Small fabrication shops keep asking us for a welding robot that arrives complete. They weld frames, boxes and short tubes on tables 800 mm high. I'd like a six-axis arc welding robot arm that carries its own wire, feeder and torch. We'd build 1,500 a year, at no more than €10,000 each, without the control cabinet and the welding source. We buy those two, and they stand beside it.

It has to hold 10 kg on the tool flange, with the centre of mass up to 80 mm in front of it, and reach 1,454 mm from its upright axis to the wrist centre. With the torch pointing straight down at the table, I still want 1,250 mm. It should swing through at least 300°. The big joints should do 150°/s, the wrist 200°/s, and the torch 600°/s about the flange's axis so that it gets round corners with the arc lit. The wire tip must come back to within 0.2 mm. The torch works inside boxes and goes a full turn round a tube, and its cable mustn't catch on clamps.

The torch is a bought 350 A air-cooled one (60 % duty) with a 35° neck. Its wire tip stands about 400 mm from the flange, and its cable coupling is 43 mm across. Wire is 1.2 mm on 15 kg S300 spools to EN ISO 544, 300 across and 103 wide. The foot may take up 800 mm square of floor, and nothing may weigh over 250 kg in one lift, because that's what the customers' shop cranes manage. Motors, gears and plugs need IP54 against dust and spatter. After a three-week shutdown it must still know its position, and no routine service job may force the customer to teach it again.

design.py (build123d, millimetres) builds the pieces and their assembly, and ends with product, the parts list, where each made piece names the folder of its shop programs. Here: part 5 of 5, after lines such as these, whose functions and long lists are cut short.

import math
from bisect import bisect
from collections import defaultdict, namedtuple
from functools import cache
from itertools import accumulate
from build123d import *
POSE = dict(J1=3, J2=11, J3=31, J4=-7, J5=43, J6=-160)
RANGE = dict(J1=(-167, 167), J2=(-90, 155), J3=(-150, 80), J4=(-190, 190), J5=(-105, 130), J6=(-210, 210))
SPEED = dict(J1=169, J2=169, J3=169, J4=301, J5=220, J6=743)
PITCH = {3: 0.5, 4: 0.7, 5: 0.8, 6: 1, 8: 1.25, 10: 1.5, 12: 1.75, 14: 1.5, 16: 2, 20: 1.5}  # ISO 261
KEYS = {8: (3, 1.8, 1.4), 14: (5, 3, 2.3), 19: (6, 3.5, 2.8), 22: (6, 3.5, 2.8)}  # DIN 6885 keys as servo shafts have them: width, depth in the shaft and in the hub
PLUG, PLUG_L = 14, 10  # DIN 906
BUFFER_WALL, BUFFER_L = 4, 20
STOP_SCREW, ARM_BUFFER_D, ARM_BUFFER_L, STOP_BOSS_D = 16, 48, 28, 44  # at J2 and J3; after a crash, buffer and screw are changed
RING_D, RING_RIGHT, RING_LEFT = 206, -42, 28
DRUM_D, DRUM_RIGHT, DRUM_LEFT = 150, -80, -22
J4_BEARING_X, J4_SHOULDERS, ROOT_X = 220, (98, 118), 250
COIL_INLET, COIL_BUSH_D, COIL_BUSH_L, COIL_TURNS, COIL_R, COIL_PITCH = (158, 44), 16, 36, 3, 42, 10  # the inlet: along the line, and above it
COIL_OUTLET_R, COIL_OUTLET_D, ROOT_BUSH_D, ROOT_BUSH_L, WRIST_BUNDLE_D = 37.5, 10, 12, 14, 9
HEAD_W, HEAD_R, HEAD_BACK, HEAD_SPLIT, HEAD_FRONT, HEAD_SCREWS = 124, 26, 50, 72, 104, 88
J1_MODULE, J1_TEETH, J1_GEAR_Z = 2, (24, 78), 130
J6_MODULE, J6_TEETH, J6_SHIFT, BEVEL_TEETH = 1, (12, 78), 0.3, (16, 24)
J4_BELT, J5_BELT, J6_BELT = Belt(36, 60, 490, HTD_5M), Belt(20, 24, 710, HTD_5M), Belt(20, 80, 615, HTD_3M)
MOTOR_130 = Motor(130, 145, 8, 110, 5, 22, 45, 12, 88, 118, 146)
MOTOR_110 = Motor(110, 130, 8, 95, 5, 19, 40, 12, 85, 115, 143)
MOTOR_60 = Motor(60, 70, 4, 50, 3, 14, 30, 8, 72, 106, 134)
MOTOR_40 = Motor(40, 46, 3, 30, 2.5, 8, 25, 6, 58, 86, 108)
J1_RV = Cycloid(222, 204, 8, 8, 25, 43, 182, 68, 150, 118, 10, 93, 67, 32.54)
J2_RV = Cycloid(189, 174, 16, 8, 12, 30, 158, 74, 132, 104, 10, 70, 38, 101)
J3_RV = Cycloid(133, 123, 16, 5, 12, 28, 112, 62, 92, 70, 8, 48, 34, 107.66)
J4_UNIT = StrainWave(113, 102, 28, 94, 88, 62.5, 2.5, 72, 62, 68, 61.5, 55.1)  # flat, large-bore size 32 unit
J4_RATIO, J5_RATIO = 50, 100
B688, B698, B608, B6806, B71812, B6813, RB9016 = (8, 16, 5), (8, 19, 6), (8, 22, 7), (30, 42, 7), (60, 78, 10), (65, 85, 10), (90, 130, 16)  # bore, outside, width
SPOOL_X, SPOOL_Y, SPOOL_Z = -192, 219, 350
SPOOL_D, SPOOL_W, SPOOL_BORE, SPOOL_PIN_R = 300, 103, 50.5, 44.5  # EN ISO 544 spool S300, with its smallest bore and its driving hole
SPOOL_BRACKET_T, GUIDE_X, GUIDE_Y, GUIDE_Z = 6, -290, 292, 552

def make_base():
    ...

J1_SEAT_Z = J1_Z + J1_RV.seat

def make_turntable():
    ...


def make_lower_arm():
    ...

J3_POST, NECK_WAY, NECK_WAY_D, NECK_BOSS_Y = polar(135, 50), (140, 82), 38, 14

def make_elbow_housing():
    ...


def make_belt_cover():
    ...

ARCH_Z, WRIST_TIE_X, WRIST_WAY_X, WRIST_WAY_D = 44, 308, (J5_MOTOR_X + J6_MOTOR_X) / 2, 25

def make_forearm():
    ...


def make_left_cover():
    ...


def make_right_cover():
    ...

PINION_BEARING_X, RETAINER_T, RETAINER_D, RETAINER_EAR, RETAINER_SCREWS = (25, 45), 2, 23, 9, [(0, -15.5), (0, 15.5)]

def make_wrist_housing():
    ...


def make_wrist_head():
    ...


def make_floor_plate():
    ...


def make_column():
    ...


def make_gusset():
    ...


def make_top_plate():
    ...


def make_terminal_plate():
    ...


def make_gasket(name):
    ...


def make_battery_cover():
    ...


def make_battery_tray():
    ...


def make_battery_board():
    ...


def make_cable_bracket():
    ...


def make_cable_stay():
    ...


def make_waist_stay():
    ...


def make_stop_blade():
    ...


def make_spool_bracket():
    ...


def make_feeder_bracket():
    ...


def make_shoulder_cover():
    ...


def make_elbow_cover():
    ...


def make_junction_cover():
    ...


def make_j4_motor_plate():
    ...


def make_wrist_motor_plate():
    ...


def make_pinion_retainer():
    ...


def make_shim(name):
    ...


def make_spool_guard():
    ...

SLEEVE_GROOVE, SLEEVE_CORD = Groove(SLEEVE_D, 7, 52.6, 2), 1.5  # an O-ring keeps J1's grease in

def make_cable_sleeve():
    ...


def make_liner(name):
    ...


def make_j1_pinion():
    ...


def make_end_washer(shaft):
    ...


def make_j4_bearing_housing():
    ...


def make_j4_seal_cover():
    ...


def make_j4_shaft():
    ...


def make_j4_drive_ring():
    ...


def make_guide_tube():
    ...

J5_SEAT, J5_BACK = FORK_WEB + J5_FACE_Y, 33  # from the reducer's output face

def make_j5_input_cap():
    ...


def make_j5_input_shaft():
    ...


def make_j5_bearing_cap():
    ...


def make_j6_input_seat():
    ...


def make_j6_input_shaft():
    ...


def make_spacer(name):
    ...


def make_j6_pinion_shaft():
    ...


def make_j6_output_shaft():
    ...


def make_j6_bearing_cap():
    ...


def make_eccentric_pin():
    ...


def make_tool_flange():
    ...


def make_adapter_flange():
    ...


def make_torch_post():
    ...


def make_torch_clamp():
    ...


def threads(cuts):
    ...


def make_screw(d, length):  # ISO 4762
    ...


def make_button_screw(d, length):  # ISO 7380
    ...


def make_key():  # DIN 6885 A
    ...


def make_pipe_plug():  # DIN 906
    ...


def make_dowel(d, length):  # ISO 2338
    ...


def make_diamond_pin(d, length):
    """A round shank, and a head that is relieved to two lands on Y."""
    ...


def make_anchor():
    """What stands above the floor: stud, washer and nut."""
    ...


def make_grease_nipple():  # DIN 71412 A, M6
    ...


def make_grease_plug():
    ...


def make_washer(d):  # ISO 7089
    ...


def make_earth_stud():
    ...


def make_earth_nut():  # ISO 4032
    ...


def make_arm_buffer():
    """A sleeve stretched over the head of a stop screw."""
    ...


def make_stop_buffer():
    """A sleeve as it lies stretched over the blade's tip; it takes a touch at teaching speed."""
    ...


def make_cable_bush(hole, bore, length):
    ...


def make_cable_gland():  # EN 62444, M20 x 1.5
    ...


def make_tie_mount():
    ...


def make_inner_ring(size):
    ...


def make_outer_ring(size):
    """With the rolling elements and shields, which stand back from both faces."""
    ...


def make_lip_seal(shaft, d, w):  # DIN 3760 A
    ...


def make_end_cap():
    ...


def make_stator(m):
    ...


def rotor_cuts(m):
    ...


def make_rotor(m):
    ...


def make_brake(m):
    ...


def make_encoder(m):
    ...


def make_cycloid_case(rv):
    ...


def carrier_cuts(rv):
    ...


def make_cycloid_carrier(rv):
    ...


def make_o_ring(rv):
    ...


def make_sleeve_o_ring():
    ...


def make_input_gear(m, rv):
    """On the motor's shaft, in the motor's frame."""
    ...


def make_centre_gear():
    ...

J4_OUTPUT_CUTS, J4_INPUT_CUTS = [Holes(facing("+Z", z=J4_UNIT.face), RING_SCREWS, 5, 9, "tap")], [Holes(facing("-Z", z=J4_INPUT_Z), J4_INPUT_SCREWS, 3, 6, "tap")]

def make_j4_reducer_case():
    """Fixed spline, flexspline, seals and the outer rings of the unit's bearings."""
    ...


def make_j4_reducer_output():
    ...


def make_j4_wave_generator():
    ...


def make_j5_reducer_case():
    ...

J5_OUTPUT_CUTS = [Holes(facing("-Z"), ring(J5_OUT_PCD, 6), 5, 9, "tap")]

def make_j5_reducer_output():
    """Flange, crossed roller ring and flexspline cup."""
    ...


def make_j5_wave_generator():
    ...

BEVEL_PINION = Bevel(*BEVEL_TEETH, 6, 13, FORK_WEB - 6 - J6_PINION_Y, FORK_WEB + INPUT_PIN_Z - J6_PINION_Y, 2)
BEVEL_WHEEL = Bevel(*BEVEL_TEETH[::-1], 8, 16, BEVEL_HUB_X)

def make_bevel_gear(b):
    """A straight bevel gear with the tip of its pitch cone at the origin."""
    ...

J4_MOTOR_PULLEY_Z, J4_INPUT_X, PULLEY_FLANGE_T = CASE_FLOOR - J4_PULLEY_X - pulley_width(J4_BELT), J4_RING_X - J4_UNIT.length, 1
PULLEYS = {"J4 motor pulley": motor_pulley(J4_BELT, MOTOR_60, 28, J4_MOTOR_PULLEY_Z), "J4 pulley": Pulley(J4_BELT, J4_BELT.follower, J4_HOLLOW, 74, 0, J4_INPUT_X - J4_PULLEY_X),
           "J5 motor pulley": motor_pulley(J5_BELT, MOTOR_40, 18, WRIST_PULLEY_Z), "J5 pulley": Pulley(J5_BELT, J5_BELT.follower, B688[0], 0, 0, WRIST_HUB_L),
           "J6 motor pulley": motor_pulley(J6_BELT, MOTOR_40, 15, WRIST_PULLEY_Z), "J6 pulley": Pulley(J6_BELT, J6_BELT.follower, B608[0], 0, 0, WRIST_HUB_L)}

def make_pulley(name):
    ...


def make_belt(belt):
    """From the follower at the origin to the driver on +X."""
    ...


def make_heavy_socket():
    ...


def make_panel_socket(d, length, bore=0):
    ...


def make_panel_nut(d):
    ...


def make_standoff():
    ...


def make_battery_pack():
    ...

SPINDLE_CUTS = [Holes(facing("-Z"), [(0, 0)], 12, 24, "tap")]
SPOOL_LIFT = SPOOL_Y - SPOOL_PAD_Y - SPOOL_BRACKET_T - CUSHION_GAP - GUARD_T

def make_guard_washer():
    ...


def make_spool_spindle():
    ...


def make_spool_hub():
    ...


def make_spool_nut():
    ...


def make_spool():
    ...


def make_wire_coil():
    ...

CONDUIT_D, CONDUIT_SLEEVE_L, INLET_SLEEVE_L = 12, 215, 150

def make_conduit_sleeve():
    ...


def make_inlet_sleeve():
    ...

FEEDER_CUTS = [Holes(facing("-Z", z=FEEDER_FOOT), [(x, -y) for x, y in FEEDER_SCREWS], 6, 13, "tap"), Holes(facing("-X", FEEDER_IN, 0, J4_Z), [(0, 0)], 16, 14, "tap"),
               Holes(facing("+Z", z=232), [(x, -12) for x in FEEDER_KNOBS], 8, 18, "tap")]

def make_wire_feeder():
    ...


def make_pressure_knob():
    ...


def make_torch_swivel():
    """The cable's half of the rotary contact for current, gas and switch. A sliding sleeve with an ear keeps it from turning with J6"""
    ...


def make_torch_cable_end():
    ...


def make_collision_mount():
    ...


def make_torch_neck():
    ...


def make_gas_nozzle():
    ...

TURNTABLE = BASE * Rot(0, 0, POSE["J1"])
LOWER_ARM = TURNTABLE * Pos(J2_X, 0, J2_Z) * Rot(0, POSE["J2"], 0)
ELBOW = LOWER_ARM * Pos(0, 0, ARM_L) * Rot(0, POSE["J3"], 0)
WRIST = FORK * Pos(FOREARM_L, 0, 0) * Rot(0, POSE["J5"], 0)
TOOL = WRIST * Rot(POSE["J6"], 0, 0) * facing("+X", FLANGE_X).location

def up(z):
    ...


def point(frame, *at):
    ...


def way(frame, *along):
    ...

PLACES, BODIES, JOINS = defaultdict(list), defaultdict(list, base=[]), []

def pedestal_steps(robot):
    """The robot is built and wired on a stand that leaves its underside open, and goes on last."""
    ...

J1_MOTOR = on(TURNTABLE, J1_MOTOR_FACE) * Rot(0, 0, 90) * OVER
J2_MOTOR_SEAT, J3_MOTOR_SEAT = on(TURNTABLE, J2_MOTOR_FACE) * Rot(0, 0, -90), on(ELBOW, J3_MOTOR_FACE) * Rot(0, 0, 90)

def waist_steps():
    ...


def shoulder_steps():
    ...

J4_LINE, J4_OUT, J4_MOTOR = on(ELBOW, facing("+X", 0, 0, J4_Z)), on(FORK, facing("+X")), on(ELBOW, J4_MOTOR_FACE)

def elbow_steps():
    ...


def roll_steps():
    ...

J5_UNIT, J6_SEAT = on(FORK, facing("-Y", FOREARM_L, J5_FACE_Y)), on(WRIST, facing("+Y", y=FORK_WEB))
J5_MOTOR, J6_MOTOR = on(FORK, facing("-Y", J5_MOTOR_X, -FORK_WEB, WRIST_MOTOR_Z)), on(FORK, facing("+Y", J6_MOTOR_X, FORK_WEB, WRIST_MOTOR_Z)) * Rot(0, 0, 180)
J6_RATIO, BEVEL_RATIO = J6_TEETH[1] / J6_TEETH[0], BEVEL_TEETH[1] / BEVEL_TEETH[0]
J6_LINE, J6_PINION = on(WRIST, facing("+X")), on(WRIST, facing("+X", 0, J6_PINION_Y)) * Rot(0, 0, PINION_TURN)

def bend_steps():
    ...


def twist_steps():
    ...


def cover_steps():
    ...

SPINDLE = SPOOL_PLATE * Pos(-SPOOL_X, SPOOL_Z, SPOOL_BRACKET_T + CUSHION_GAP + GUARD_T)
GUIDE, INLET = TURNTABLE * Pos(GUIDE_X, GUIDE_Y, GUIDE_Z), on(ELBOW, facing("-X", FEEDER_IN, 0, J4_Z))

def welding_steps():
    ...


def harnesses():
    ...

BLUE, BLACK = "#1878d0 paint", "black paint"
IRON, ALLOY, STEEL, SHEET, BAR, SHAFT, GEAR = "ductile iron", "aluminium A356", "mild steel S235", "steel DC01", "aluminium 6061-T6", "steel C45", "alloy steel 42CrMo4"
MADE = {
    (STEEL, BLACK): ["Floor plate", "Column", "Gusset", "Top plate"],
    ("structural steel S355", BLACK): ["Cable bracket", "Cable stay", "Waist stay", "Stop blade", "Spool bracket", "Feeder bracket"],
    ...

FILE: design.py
def pieces():
    listed = {name: {"folder": name.lower().replace(" ", "_"), "material": material, "finish": finish} for (material, finish), names in MADE.items() for name in names}

    def buy(what, *parts):
        for name, finish, grams, *tapped in parts:
            listed[name] = {"bought": what, "finish": finish, "grams": grams, **({"threads": tapped[0]} if tapped and tapped[0] else {})}

    def stud(d, z0, z1, pitch=None, male=True):
        return [{"male": male, "d": d, "pitch": pitch or PITCH[d], "from": [0, 0, z0], "to": [0, 0, z1]}]

    for name in PLACES:
        kind, _, size = name.rpartition(" ")
        if kind in ("Screw", "Button screw", "Dowel"):
            listed[name] = {"bought": {"Screw": "ISO4762", "Button screw": "ISO7380", "Dowel": "ISO2338"}[kind] + " " + size, "finish": "steel" if kind == "Dowel" else "blackened steel"}
        if kind == "Seal":
            listed[name] = {"bought": f"radial shaft lip seal DIN 3760 {size} FKM", "material": "rubber FKM", "finish": "black rubber"}
        if kind == "Washer":
            listed[name] = {"bought": "ISO7089 " + size}
        if kind in ("Bearing 688", "Bearing 608"):  # all with rubber seals
            listed[name] = {"bought": kind.upper()}
    listed["Dowel 6x16"] = {"bought": "hardened diamond locating pin 6 x 16, shank m6", "material": "bearing steel 100Cr6", "finish": "steel"}
    listed["Key 3x3x8"] = {"bought": "parallel key DIN 6885 A 3x3x8", "material": SHAFT, "finish": "steel"}
    for name, kind, size, grams in (("6806", "sealed ball", B6806, 26), ("71812", "one of a preloaded back-to-back pair: angular contact ball", B71812, 105), ("6813", "ball", B6813, 128),
                                    ("698", "one of a preloaded back-to-back pair: sealed ball", B698, 7), ("RB9016", "preloaded crossed roller", RB9016, 750)):
        buy(f"{kind} bearing {name} " + "x".join(map(str, size)), (f"Bearing {name} inner", "steel", round(grams * 0.35)), (f"Bearing {name} outer", "steel", round(grams * 0.65)))
    for name, m, rating, grams in (("Main", MOTOR_130, "2 kW 7.7 N m 2500/3000 rpm 7.5 A", 8200), ("Elbow", MOTOR_110, "1.2 kW 4 N m 3000/3500 rpm 5 A", 5400),
                                   ("Roll", MOTOR_60, "400 W 1.27 N m 3000/5000 rpm 2.8 A", 1700), ("Wrist", MOTOR_40, "100 W 0.32 N m 3000/5000 rpm 1.1 A", 660)):
        buy(f"AC servo motor, {m.size} flange, 220 V {rating}, with short keyed and tapped shaft, oil seal, 24 V spring brake and 17-bit multi-turn absolute encoder that draws at most 0.1 mA from its battery",
            (f"{name} motor stator", BLACK if m.size > 100 else "aluminium", round(grams * 0.58)), (f"{name} motor rotor", "steel", round(grams * 0.22), threads(rotor_cuts(m))),
            (f"{name} motor brake", BLACK, round(grams * 0.16)), (f"{name} motor encoder", "black plastic", round(grams * 0.04)))
    for joint, rv, what, gear, grams in (("J1", J1_RV, "hollow cycloidal reducer RV-50C, 490 N m", "centre gear", (6200, 8400, 1500)), ("J2", J2_RV, "cycloidal reducer RV-80N, 784 N m", "input gear", (3600, 5700, 220)),
                                         ("J3", J3_RV, "cycloidal reducer RV-25N, 245 N m", "input gear", (1600, 2200, 190))):
        buy(f"{what}, ratio {rv.ratio}, with angular-contact main bearings and lip seal", (f"{joint} reducer case", "steel" if rv is J1_RV else BLUE, grams[0]),
            (f"{joint} reducer carrier", "blackened steel", grams[1], threads(carrier_cuts(rv))), (f"{joint} {gear}", "steel", grams[2]))
        listed[f"{joint} O-ring"] = {"bought": f"ORING {rv.pilot - 3.4:g}x2", "material": "rubber NBR"}
    buy(f"large-bore strain wave reducer FBS-32-{J4_RATIO}-2UH, 43 N m, sealed, with its own bearings", ("J4 reducer case", "steel", 1220),
        ("J4 reducer output", "steel", 400, threads(J4_OUTPUT_CUTS)), ("J4 wave generator", "steel", 580, threads(J4_INPUT_CUTS)))
    buy(f"strain wave reducer CSG-17-{J5_RATIO}-2UH, 31 N m, with crossed roller bearing", ("J5 reducer case", "steel", 400), ("J5 reducer output", "steel", 200, threads(J5_OUTPUT_CUTS)), ("J5 wave generator", "steel", 80))
    for name, b, grams in (("Bevel pinion", BEVEL_PINION, 12), ("Bevel wheel", BEVEL_WHEEL, 24)):
        buy(f"hardened bevel gear of a lapped pair, module {J6_MODULE}, {b.count} teeth, bore {b.bore}, with {'pin hole' if b.pin else 'keyway'}", (name, "blackened steel", grams))
    for joint, b in (("J4", J4_BELT), ("J5", J5_BELT), ("J6", J6_BELT)):
        listed[f"{joint} belt"] = {"bought": f"timing belt HTD {b.length}-{b.type.pitch}M-{b.type.width}, corded", "material": "rubber", "finish": "black rubber", "grams": round(b.length / 42)}
    for name, p in PULLEYS.items():
        fixing = f"bore {p.bore} H7 with keyway" if p.bore in KEYS else f"bore {p.bore} with six screw holes"
        listed[name] = {"bought": f"timing pulley HTD {p.count}-{p.belt.type.pitch}M-{p.belt.type.width}, hobbed, {'with' if p.hub_l else 'no'} flanges, {fixing}",
                        **({"material": SHAFT, "finish": "steel"} if name == "J6 motor pulley" else {"material": BAR, "finish": "aluminium"})}
    buy("wedge anchor M16 with nut and washer", ("Floor anchor", "zinc steel", 140))
    buy("grease nipple DIN 71412 A M6", ("Grease nipple", "zinc steel", 3, stud(6, 0, -5.5)))
    buy("screw plug M6 with bonded seal", ("Grease plug", "zinc steel", 3, stud(6, 0, -5.5)))
    buy(f"taper screw plug DIN 906 M{PLUG} x {PITCH[PLUG]}, coated with sealant", ("Pipe plug", "zinc steel", 9, stud(PLUG, 0, -PLUG_L)))
    listed["Sleeve O-ring"] = {"bought": f"ORING {SLEEVE_GROOVE.d - 0.1:g}x{SLEEVE_CORD}", "material": "rubber NBR"}
    for name, d, length in (("Stop buffer", 32, BUFFER_L), ("Arm buffer", ARM_BUFFER_D, ARM_BUFFER_L)):
        listed[name] = {"bought": f"polyurethane buffer tube {d} x 23, 90 Shore A, {length} long", "material": "polyurethane rubber", "finish": "black rubber"}
    for name, what in (("Neck bush", "split cable grommet for a hole of 38"), ("Forearm bush", "split cable grommet for a hole of 25"), ("Coil bush", "cable protection sleeve for a hole of 16"),
                       ("Root bush", "cable protection sleeve for a hole of 12"), ("End cap", "sealing end cap 47 x 4, rubber on a steel cup"), ("Guard washer", "flat rubber washer 70 x 24 x 2.5")):
        listed[name] = {"bought": what, "material": "rubber NBR", "finish": "black rubber"}
    buy("cable gland M20 x 1.5 with slit insert, for 7 to 13 mm", ("Cable gland", "black plastic", 12, stud(20, 0, -9)))
    buy("screw-down cable saddle for two ties, PA66", ("Cable saddle", "black plastic", 3))
    buy("modular heavy-duty bulkhead socket 10B, 400 V: two modules of 3 x 40 A and 4 x 10 A, one of 8 x 16 A, and an earthed frame", ("Power socket", "aluminium", 240))
    buy("heavy-duty bulkhead socket 10B, 42 crimp contacts and earth, 250 V 10 A", ("Heavy-duty socket", "aluminium", 190))
    for name, what, d, finish, grams in (("Welding", "insulated welding panel socket 50-70, 400 A, keyed, with M10 terminal bolt", 28, "black plastic", 110), ("Feeder", "circular panel socket, keyed, 7 poles, 10 A", 20, "chrome", 30), ("Gas", "bulkhead push-in union 6 mm", 14, "brass", 25)):
        buy(what, (f"{name} socket", finish, grams, stud(d, 0, -14, 1)))
        buy(f"panel nut M{d} x 1" + ", insulating PA66-GF" * (name == "Welding"), (f"{name} socket nut", finish, 8, stud(d, 0, 5, 1, False)))
    listed.update({"Standoff": {"bought": "STANDOFF M3x8"}, "Earth stud": {"bought": "STUD M5x16"}, "Earth nut": {"bought": "ISO4032 M5"}})
    buy("lithium battery pack 3.6 V 5.2 Ah, two ER14505 cells in a closed ABS case with fuse, blocking diodes and lead", ("Battery pack", "black plastic", 50))
    buy("spool holder with friction brake", ("Spool spindle", "zinc steel", 350, threads(SPINDLE_CUTS)), ("Spool hub", "black plastic", 160, stud(48, SPOOL_LIFT + SPOOL_W - 2, SPOOL_LIFT + SPOOL_W + 10, 3)))
    buy("spool holder nut M48 x 3", ("Spool nut", "black plastic", 25, stud(48, 0, 10, 3, False)))
    buy("spool of 1.2 mm welding wire ER70S-6, 15 kg", ("Spool", "black plastic", 700), ("Wire coil", "copper", 15000))
    buy("wire conduit end sleeve, spool side, M16", ("Conduit sleeve", "black plastic", 130, stud(16, 0, -16)))
    buy("wire conduit end sleeve, feeder side, M16", ("Inlet sleeve", "dark grey plastic", 90, stud(16, 0, -10)))
    buy("conduit lock nut M16", ("Conduit nut", "brass", 8, stud(16, 0, 5, male=False)))
    buy("four-roll robot wire feeder, 24 V 80 W printed motor, with gas valve and insulating foot", ("Wire feeder", "aluminium", 3900, threads(FEEDER_CUTS)), ("Pressure knob", "black plastic", 40, stud(8, 0, -15)))
    buy("air-cooled robot MIG torch 350 A, 35 degree neck, insulated body, with collision switch and endless swivel", ("Torch swivel", "black plastic", 110), ("Torch cable end", "black plastic", 200),
        ("Collision mount", "aluminium", 620), ("Torch neck", "dark grey plastic", 260), ("Gas nozzle", "chrome", 70))
    return listed


def hinge(name, parent, child, frame, *axis):
    limits = {"range": [end - POSE[name] for end in RANGE[name]]} if name in RANGE else {}
    return {"name": name, "type": "hinge", "on": parent, "moves": child, "at": point(frame, 0, 0, 0), "axis": way(frame, *axis), **limits}


def drive(joint, name, number, rated, peak, **more):
    return {"joint": joint, "by": [f"{name} motor stator-{number}", f"{name} motor rotor-{number}"], "rated": rated, "peak": peak, "speed": SPEED[joint], "brake": True, **more}


def move(seconds, **angles):
    return {"move": {joint: angle - POSE[joint] for joint, angle in angles.items()}, "seconds": seconds}


def copies(name, piece):
    return [place * piece for place in PLACES[name]]


if __name__ == "__main__":
    order = pedestal_steps([*waist_steps(), *shoulder_steps(), *elbow_steps(), *roll_steps(), *bend_steps(), *twist_steps(), *welding_steps(), *cover_steps()])
    assembly = Compound(children=[
        *copies("Floor plate", make_floor_plate()),  # Floor plate
        *copies("Column", make_column()),  # Column
        *copies("Gusset", make_gusset()),  # Gusset
        *copies("Top plate", make_top_plate()),  # Top plate
        *copies("Floor anchor", make_anchor()),  # Floor anchor
        *copies("Dowel 10x24", make_dowel(10, 24)),  # Dowel 10x24
        *copies("Turntable", make_turntable()),  # Turntable
        *copies("Seal 55x70x8", make_lip_seal(55, 70, 8)),  # Seal 55x70x8
        *copies("Bearing 6813 inner", make_inner_ring(B6813)),  # Bearing 6813 inner

        *copies("Bearing 6813 outer", make_outer_ring(B6813)),  # Bearing 6813 outer
        *copies("J1 reducer case", make_cycloid_case(J1_RV)),  # J1 reducer case
        *copies("J1 reducer carrier", make_cycloid_carrier(J1_RV)),  # J1 reducer carrier
        *copies("J1 centre gear", make_centre_gear()),  # J1 centre gear
        *copies("J1 O-ring", make_o_ring(J1_RV)),  # J1 O-ring
        *copies("Screw M8x30", make_screw(8, 30)),  # Screw M8x30
        *copies("Cable sleeve", make_cable_sleeve()),  # Cable sleeve
        *copies("Sleeve O-ring", make_sleeve_o_ring()),  # Sleeve O-ring
        *copies("Waist liner", make_liner("Waist liner")),  # Waist liner
        *copies("Base", make_base()),  # Base
        *copies("Dowel 6x16", make_diamond_pin(6, 16)),  # Dowel 6x16
        *copies("Stop blade", make_stop_blade()),  # Stop blade
        *copies("Screw M12x50", make_screw(12, 50)),  # Screw M12x50
        *copies("Stop buffer", make_stop_buffer()),  # Stop buffer
        *copies("Stop sleeve", make_spacer("Stop sleeve")),  # Stop sleeve
        *copies("Arm buffer", make_arm_buffer()),  # Arm buffer
        *copies("Washer M8", make_washer(8)),  # Washer M8
        *copies("Screw M8x12", make_screw(8, 12)),  # Screw M8x12
        *copies("Screw M10x30", make_screw(10, 30)),  # Screw M10x30
        *copies("Screw M4x10", make_screw(4, 10)),  # Screw M4x10
        *copies("Cable saddle", make_tie_mount()),  # Cable saddle
        *copies("Screw M5x10", make_screw(5, 10)),  # Screw M5x10
        *copies("Main motor stator", make_stator(MOTOR_130)),  # Main motor stator
        *copies("Main motor rotor", make_rotor(MOTOR_130)),  # Main motor rotor
        *copies("Main motor brake", make_brake(MOTOR_130)),  # Main motor brake
        *copies("Main motor encoder", make_encoder(MOTOR_130)),  # Main motor encoder
        *copies("J1 pinion", make_j1_pinion()),  # J1 pinion
        *copies("End washer", make_end_washer(MOTOR_130.shaft)),  # End washer
        *copies("Screw M6x16", make_screw(6, 16)),  # Screw M6x16
        *copies("Screw M16x40", make_screw(16, 40)),  # Screw M16x40
        *copies("Screw M8x25", make_screw(8, 25)),  # Screw M8x25
        *copies("Grease nipple", make_grease_nipple()),  # Grease nipple
        *copies("Grease plug", make_grease_plug()),  # Grease plug
        *copies("Cable stay", make_cable_stay()),  # Cable stay
        *copies("Screw M8x20", make_screw(8, 20)),  # Screw M8x20
        *copies("Lower arm", make_lower_arm()),  # Lower arm
        *copies("J2 reducer case", make_cycloid_case(J2_RV)),  # J2 reducer case
        *copies("J2 reducer carrier", make_cycloid_carrier(J2_RV)),  # J2 reducer carrier
        *copies("J2 O-ring", make_o_ring(J2_RV)),  # J2 O-ring
        *copies("J2 input gear", make_input_gear(MOTOR_130, J2_RV)),  # J2 input gear
        *copies("Screw M6x30", make_screw(6, 30)),  # Screw M6x30
        *copies("Screw M10x35", make_screw(10, 35)),  # Screw M10x35
        *copies("Shoulder cover", make_shoulder_cover()),  # Shoulder cover
        *copies("Screw M4x8", make_screw(4, 8)),  # Screw M4x8
        *copies("Elbow housing", make_elbow_housing()),  # Elbow housing
        *copies("J3 reducer case", make_cycloid_case(J3_RV)),  # J3 reducer case
        *copies("J3 reducer carrier", make_cycloid_carrier(J3_RV)),  # J3 reducer carrier
        *copies("J3 O-ring", make_o_ring(J3_RV)),  # J3 O-ring
        *copies("Screw M5x25", make_screw(5, 25)),  # Screw M5x25
        *copies("Elbow motor stator", make_stator(MOTOR_110)),  # Elbow motor stator
        *copies("Elbow motor rotor", make_rotor(MOTOR_110)),  # Elbow motor rotor
        *copies("Elbow motor brake", make_brake(MOTOR_110)),  # Elbow motor brake
        *copies("Elbow motor encoder", make_encoder(MOTOR_110)),  # Elbow motor encoder
        *copies("J3 input gear", make_input_gear(MOTOR_110, J3_RV)),  # J3 input gear
        *copies("Screw M8x35", make_screw(8, 35)),  # Screw M8x35
        *copies("Elbow cover", make_elbow_cover()),  # Elbow cover
        *copies("Cable gland", make_cable_gland()),  # Cable gland
        *copies("Neck bush", make_cable_bush(NECK_WAY_D, 10, 14)),  # Neck bush
        *copies("Coil bush", make_cable_bush(COIL_BUSH_D, WRIST_BUNDLE_D, COIL_BUSH_L)),  # Coil bush
        *copies("Root bush", make_cable_bush(ROOT_BUSH_D, WRIST_BUNDLE_D, ROOT_BUSH_L)),  # Root bush
        *copies("J4 wave generator", make_j4_wave_generator()),  # J4 wave generator
        *copies("J4 bearing housing", make_j4_bearing_housing()),  # J4 bearing housing
        *copies("J4 reducer case", make_j4_reducer_case()),  # J4 reducer case
        *copies("J4 reducer output", make_j4_reducer_output()),  # J4 reducer output
        *copies("Screw M4x40", make_screw(4, 40)),  # Screw M4x40
        *copies("Bearing RB9016 inner", make_inner_ring(RB9016)),  # Bearing RB9016 inner
        *copies("Bearing RB9016 outer", make_outer_ring(RB9016)),  # Bearing RB9016 outer
        *copies("J4 inner shim", make_shim("J4 inner shim")),  # J4 inner shim
        *copies("J4 outer shim", make_shim("J4 outer shim")),  # J4 outer shim
        *copies("J4 shaft", make_j4_shaft()),  # J4 shaft
        *copies("J4 drive ring", make_j4_drive_ring()),  # J4 drive ring
        *copies("Screw M5x16", make_screw(5, 16)),  # Screw M5x16
        *copies("J4 seal cover", make_j4_seal_cover()),  # J4 seal cover
        *copies("Seal 105x125x8", make_lip_seal(105, 125, 8)),  # Seal 105x125x8
        *copies("J4 pulley", make_pulley("J4 pulley")),  # J4 pulley
        *copies("Screw M3x20", make_screw(3, 20)),  # Screw M3x20
        *copies("Pipe plug", make_pipe_plug()),  # Pipe plug
        *copies("J4 motor pulley", make_pulley("J4 motor pulley")),  # J4 motor pulley
        *copies("Roll end washer", make_end_washer(MOTOR_60.shaft)),  # Roll end washer
        *copies("Button screw M5x12", make_button_screw(5, 12)),  # Button screw M5x12
        *copies("J4 motor plate", make_j4_motor_plate()),  # J4 motor plate
        *copies("Roll motor stator", make_stator(MOTOR_60)),  # Roll motor stator
        *copies("Roll motor rotor", make_rotor(MOTOR_60)),  # Roll motor rotor
        *copies("Roll motor brake", make_brake(MOTOR_60)),  # Roll motor brake
        *copies("Roll motor encoder", make_encoder(MOTOR_60)),  # Roll motor encoder
        *copies("Screw M4x12", make_screw(4, 12)),  # Screw M4x12
        *copies("Screw M5x12", make_screw(5, 12)),  # Screw M5x12
        *copies("J4 belt", make_belt(J4_BELT)),  # J4 belt
        *copies("Belt cover", make_belt_cover()),  # Belt cover
        *copies("Screw M4x25", make_screw(4, 25)),  # Screw M4x25
        *copies("Guide tube", make_guide_tube()),  # Guide tube
        *copies("Screw M3x8", make_screw(3, 8)),  # Screw M3x8
        *copies("J5 input shaft", make_j5_input_shaft()),  # J5 input shaft
        *copies("J5 wave generator", make_j5_wave_generator()),  # J5 wave generator
        *copies("Wave spacer", make_spacer("Wave spacer")),  # Wave spacer
        *copies("J5 reducer case", make_j5_reducer_case()),  # J5 reducer case
        *copies("J5 reducer output", make_j5_reducer_output()),  # J5 reducer output
        *copies("Bearing 688 inner", make_inner_ring(B688)),  # Bearing 688 inner
        *copies("Bearing 688 outer", make_outer_ring(B688)),  # Bearing 688 outer
        *copies("J5 input cap", make_j5_input_cap()),  # J5 input cap
        *copies("Dowel 6x14", make_dowel(6, 14)),  # Dowel 6x14
        *copies("Forearm", make_forearm()),  # Forearm
        *copies("Forearm liner", make_liner("Forearm liner")),  # Forearm liner
        *copies("Forearm bush", make_cable_bush(WRIST_WAY_D, 10, 7)),  # Forearm bush
        *copies("Wrist housing", make_wrist_housing()),  # Wrist housing
        *copies("Screw M4x18", make_screw(4, 18)),  # Screw M4x18
        *copies("End cap", make_end_cap()),  # End cap
        *copies("J5 pulley", make_pulley("J5 pulley")),  # J5 pulley
        *copies("Key 3x3x8", make_key()),  # Key 3x3x8
        *copies("Wrist end washer", make_end_washer(MOTOR_40.shaft)),  # Wrist end washer
        *copies("Button screw M3x8", make_button_screw(3, 8)),  # Button screw M3x8
        *copies("J5 motor pulley", make_pulley("J5 motor pulley")),  # J5 motor pulley
        *copies("Wrist motor plate", make_wrist_motor_plate()),  # Wrist motor plate
        *copies("Wrist motor stator", make_stator(MOTOR_40)),  # Wrist motor stator
        *copies("Wrist motor rotor", make_rotor(MOTOR_40)),  # Wrist motor rotor
        *copies("Wrist motor brake", make_brake(MOTOR_40)),  # Wrist motor brake
        *copies("Wrist motor encoder", make_encoder(MOTOR_40)),  # Wrist motor encoder
        *copies("Screw M3x10", make_screw(3, 10)),  # Screw M3x10
        *copies("J5 belt", make_belt(J5_BELT)),  # J5 belt
        *copies("J6 pinion shaft", make_j6_pinion_shaft()),  # J6 pinion shaft
        *copies("Bearing 698 inner", make_inner_ring(B698)),  # Bearing 698 inner
        *copies("Bearing 698 outer", make_outer_ring(B698)),  # Bearing 698 outer
        *copies("Pinion spacer", make_spacer("Pinion spacer")),  # Pinion spacer
        *copies("Bevel spacer", make_spacer("Bevel spacer")),  # Bevel spacer
        *copies("J6 input seat", make_j6_input_seat()),  # J6 input seat
        *copies("Bearing 6806 inner", make_inner_ring(B6806)),  # Bearing 6806 inner
        *copies("Bearing 6806 outer", make_outer_ring(B6806)),  # Bearing 6806 outer
        *copies("Input spacer", make_spacer("Input spacer")),  # Input spacer
        *copies("Bearing 608 inner", make_inner_ring(B608)),  # Bearing 608 inner
        *copies("Bearing 608 outer", make_outer_ring(B608)),  # Bearing 608 outer
        *copies("Pulley spacer", make_spacer("Pulley spacer")),  # Pulley spacer
        *copies("Bevel shim", make_shim("Bevel shim")),  # Bevel shim
        *copies("J6 input shaft", make_j6_input_shaft()),  # J6 input shaft
        *copies("Bevel pinion", make_bevel_gear(BEVEL_PINION)),  # Bevel pinion
        *copies("Dowel 2x12", make_dowel(2, 12)),  # Dowel 2x12
        *copies("Bevel wheel", make_bevel_gear(BEVEL_WHEEL)),  # Bevel wheel
        *copies("Pinion retainer", make_pinion_retainer()),  # Pinion retainer
        *copies("J5 bearing cap", make_j5_bearing_cap()),  # J5 bearing cap
        *copies("Seal 50x62x7", make_lip_seal(50, 62, 7)),  # Seal 50x62x7
        *copies("J6 output shaft", make_j6_output_shaft()),  # J6 output shaft
        *copies("Dowel 4x10", make_dowel(4, 10)),  # Dowel 4x10
        *copies("Wrist head", make_wrist_head()),  # Wrist head
        *copies("Eccentric pin", make_eccentric_pin()),  # Eccentric pin
        *copies("J6 bearing cap", make_j6_bearing_cap()),  # J6 bearing cap
        *copies("Dowel 3x10", make_dowel(3, 10)),  # Dowel 3x10
        *copies("Screw M5x35", make_screw(5, 35)),  # Screw M5x35
        *copies("Bearing 71812 inner", make_inner_ring(B71812)),  # Bearing 71812 inner
        *copies("Bearing 71812 outer", make_outer_ring(B71812)),  # Bearing 71812 outer
        *copies("J6 outer shim", make_shim("J6 outer shim")),  # J6 outer shim
        *copies("J6 inner shim", make_shim("J6 inner shim")),  # J6 inner shim
        *copies("Seal 65x78x6", make_lip_seal(65, 78, 6)),  # Seal 65x78x6
        *copies("Tool flange", make_tool_flange()),  # Tool flange
        *copies("Screw M3x12", make_screw(3, 12)),  # Screw M3x12
        *copies("J6 pulley", make_pulley("J6 pulley")),  # J6 pulley
        *copies("J6 motor pulley", make_pulley("J6 motor pulley")),  # J6 motor pulley
        *copies("J6 belt", make_belt(J6_BELT)),  # J6 belt
        *copies("Adapter flange", make_adapter_flange()),  # Adapter flange
        *copies("Torch post", make_torch_post()),  # Torch post
        *copies("Cable bracket", make_cable_bracket()),  # Cable bracket
        *copies("Screw M10x25", make_screw(10, 25)),  # Screw M10x25
        *copies("Waist stay", make_waist_stay()),  # Waist stay
        *copies("Screw M8x16", make_screw(8, 16)),  # Screw M8x16
        *copies("Spool bracket", make_spool_bracket()),  # Spool bracket
        *copies("Spindle spacer", make_spacer("Spindle spacer")),  # Spindle spacer
        *copies("Guard washer", make_guard_washer()),  # Guard washer
        *copies("Spool guard", make_spool_guard()),  # Spool guard
        *copies("Spool spindle", make_spool_spindle()),  # Spool spindle
        *copies("Spool hub", make_spool_hub()),  # Spool hub
        *copies("Screw M12x25", make_screw(12, 25)),  # Screw M12x25
        *copies("Spool", make_spool()),  # Spool
        *copies("Wire coil", make_wire_coil()),  # Wire coil
        *copies("Spool nut", make_spool_nut()),  # Spool nut
        *copies("Conduit sleeve", make_conduit_sleeve()),  # Conduit sleeve
        *copies("Conduit nut", make_panel_nut(16)),  # Conduit nut
        *copies("Feeder bracket", make_feeder_bracket()),  # Feeder bracket
        *copies("Wire feeder", make_wire_feeder()),  # Wire feeder
        *copies("Pressure knob", make_pressure_knob()),  # Pressure knob
        *copies("Inlet sleeve", make_inlet_sleeve()),  # Inlet sleeve
        *copies("Screw M4x16", make_screw(4, 16)),  # Screw M4x16
        *copies("Collision mount", make_collision_mount()),  # Collision mount
        *copies("Torch neck", make_torch_neck()),  # Torch neck
        *copies("Gas nozzle", make_gas_nozzle()),  # Gas nozzle
        *copies("Torch clamp", make_torch_clamp()),  # Torch clamp
        *copies("Screw M5x20", make_screw(5, 20)),  # Screw M5x20
        *copies("Torch cable end", make_torch_cable_end()),  # Torch cable end
        *copies("Torch swivel", make_torch_swivel()),  # Torch swivel
        *copies("Terminal plate", make_terminal_plate()),  # Terminal plate
        *copies("Earth stud", make_earth_stud()),  # Earth stud
        *copies("Earth nut", make_earth_nut()),  # Earth nut
        *copies("Power socket", make_heavy_socket()),  # Power socket
        *copies("Heavy-duty socket", make_heavy_socket()),  # Heavy-duty socket
        *copies("Welding socket", make_panel_socket(28, 24)),  # Welding socket
        *copies("Welding socket nut", make_panel_nut(28)),  # Welding socket nut
        *copies("Feeder socket", make_panel_socket(20, 14)),  # Feeder socket
        *copies("Feeder socket nut", make_panel_nut(20)),  # Feeder socket nut
        *copies("Gas socket", make_panel_socket(14, 16, 4)),  # Gas socket
        *copies("Gas socket nut", make_panel_nut(14)),  # Gas socket nut
        *copies("Battery tray", make_battery_tray()),  # Battery tray
        *copies("Battery cover", make_battery_cover()),  # Battery cover
        *copies("Standoff", make_standoff()),  # Standoff
        *copies("Battery gasket", make_gasket("Battery gasket")),  # Battery gasket
        *copies("Washer M5", make_washer(5)),  # Washer M5
        *copies("Battery board", make_battery_board()),  # Battery board
        *copies("Screw M3x6", make_screw(3, 6)),  # Screw M3x6
        *copies("Battery pack", make_battery_pack()),  # Battery pack
        *copies("Terminal gasket", make_gasket("Terminal gasket")),  # Terminal gasket
        *copies("Screw M5x8", make_screw(5, 8)),  # Screw M5x8
        *copies("Junction cover", make_junction_cover()),  # Junction cover
        *copies("Left cover", make_left_cover()),  # Left cover
        *copies("Right cover", make_right_cover()),  # Right cover
    ])
    product = {
        "name": "Six-axis hollow-wrist arc welding robot",
        "yearly": 1500,
        "pieces": pieces(),
        "bodies": dict(BODIES),
        "joins": JOINS,  # dowels are m6 in H7, keys h9 in P9, and stud and standoffs clinch themselves; their grip isn't in the sizes
        "joints": [
            hinge("J1", "base", "turntable", TURNTABLE * up(J1_SEAT_Z)),
            hinge("J2", "turntable", "lower arm", LOWER_ARM * Pos(0, RING_RIGHT, 0), 0, 1, 0),
            hinge("J3", "lower arm", "elbow", ELBOW * Pos(0, DRUM_RIGHT, 0), 0, 1, 0),
            hinge("J4", "elbow", "forearm", J4_LINE * up(J4_BEARING_X + RB9016[2] / 2)),
            hinge("J5", "forearm", "wrist", WRIST, 0, 1, 0),
            hinge("J6", "wrist", "flange", J6_LINE * up(HEAD_SPLIT + 12)),
            hinge("J1 centre gear", "turntable", "J1 centre gear", TURNTABLE * up(J1_GEAR_Z)),
            hinge("J1 rotor", "turntable", "J1 rotor", J1_MOTOR, 0, 0, -1),
            hinge("J2 rotor", "turntable", "J2 rotor", J2_MOTOR_SEAT),
            hinge("J3 rotor", "elbow", "J3 rotor", J3_MOTOR_SEAT),
            hinge("J4 input", "elbow", "J4 input", J4_LINE * up(J4_INPUT_X + J4_UNIT.length / 2)),
            hinge("J4 rotor", "elbow", "J4 rotor", J4_MOTOR, 0, 0, -1),
            hinge("J5 input", "forearm", "J5 input", J5_UNIT * up(J5_BACK), 0, 0, -1),
            hinge("J5 rotor", "forearm", "J5 rotor", J5_MOTOR, 0, 0, -1),
            hinge("J6 pinion", "wrist", "J6 pinion", J6_PINION * up(PINION_BEARING_X[1])),
            hinge("J6 input", "wrist", "J6 input", J6_SEAT),
            hinge("J6 rotor", "forearm", "J6 rotor", J6_MOTOR),
            {**hinge("spool", "turntable", "spool", SPINDLE * up(50)), "holds_by": ["Spool spindle-1", "Spool hub-1"]}],
        "couples": [
            {"follows": "J1 centre gear", "drive": "J1", "ratio": -J1_RV.ratio, "between": ["J1 centre gear-1", "J1 reducer carrier-1"], "unit": True},
            {"follows": "J1 rotor", "drive": "J1 centre gear", "ratio": -J1_TEETH[1] / J1_TEETH[0], "between": ["J1 pinion-1", "J1 centre gear-1"]},
            {"follows": "J2 rotor", "drive": "J2", "ratio": J2_RV.ratio, "between": ["J2 input gear-1", "J2 reducer carrier-1"], "unit": True},
            {"follows": "J3 rotor", "drive": "J3", "ratio": -J3_RV.ratio, "between": ["J3 input gear-1", "J3 reducer carrier-1"], "unit": True},
            {"follows": "J4 input", "drive": "J4", "ratio": -J4_RATIO, "between": ["J4 wave generator-1", "J4 reducer output-1"], "unit": True},
            {"follows": "J4 rotor", "drive": "J4 input", "between": ["J4 motor pulley-1", "J4 pulley-1"], "belt": "J4 belt-1"},
            {"follows": "J5 input", "drive": "J5", "ratio": -J5_RATIO, "between": ["J5 wave generator-1", "J5 reducer output-1"], "unit": True},
            {"follows": "J5 rotor", "drive": "J5 input", "between": ["J5 motor pulley-1", "J5 pulley-1"], "belt": "J5 belt-1"},
            {"follows": "J6 pinion", "drive": "J6", "ratio": -J6_RATIO, "between": ["J6 pinion shaft-1", "J6 output shaft-1"]},
            {"follows": "J6 input", "drive": "J6 pinion", "ratio": -BEVEL_RATIO, "between": ["Bevel pinion-1", "Bevel wheel-1"]},
            # J6's belt crosses J5, so its rotor also turns four times J5's angle, which the controller cancels
            {"follows": "J6 rotor", "drive": "J6 input", "between": ["J6 motor pulley-1", "J6 pulley-1"], "belt": "J6 belt-1"}],
        # Torques are motor x ratio x efficiency less the seals' drag, or what the reducer or J6's bevel gears bear where that is less.
        "drives": [drive("J1", "Main", 1, 490, 1225), drive("J2", "Main", 2, 660, 1960), drive("J3", "Elbow", 1, 245, 612),
                   drive("J4", "Roll", 1, 43, 92), drive("J5", "Wrist", 1, 26, 70), drive("J6", "Wrist", 2, 11, 22, **{"with": "J5"})],
        "tools": [{"on": "Tool flange-1", "at": point(TOOL, 0, 0, 0), "payload_kg": 10}],
        "harnesses": harnesses(),
        # The wire conduit and the bare wire that runs into it. The conduit is 1.8 m long, as its sleeves come up to 1.6 m apart; it hangs free, and its middle points only shape it
        "cables": [
            {"d": CONDUIT_D - 1, "finish": "black rubber", "through": [
                ["turntable", point(GUIDE, 0, 0, CONDUIT_SLEEVE_L), way(GUIDE)], ["turntable", point(TURNTABLE, -445, 165, 850), way(TURNTABLE, -0.7, -0.7, 0)],
                ["turntable", point(TURNTABLE, -660, -200, 950), way(TURNTABLE, 0.1, -0.65, 0.75)], ["elbow", point(ELBOW, -680, -230, -250), way(ELBOW, 0.1, 0.3, 0.95)],
                ["elbow", point(INLET, 0, 0, INLET_SLEEVE_L), way(INLET, 0, 0, -1)]]},
            {"d": 1.2, "finish": "copper", "through": [["turntable", point(GUIDE, -34, 0, SPOOL_Z + 28 - GUIDE_Z), way(GUIDE, 0.2, 0, 1)], ["turntable", point(GUIDE, 0, 0, -16), way(GUIDE, 0.2, 0, 1)]]}],
        "order": order,
        "show": [
            move(1.5, J1=60, J2=-10, J3=0, J4=40, J5=70, J6=60), move(1.2, J1=28, J2=22, J3=16, J4=0, J5=52, J6=-60),
            {**move(2.5, J1=-28, J2=22, J3=16, J4=0, J5=52, J6=-116), "steady": True}, move(1, **POSE)],
        "spec": {"grams": 170000 + 120000 + 28000,
                 "ip": 54},  # of motors, gear rooms, belt rooms and plugs, whose faced joints take liquid gasket; the cable ways are open and drained
        "stands": False,
        "mounted": ["Floor plate-1", *(f"Floor anchor-{k}" for k in (1, 2, 3, 4))]}
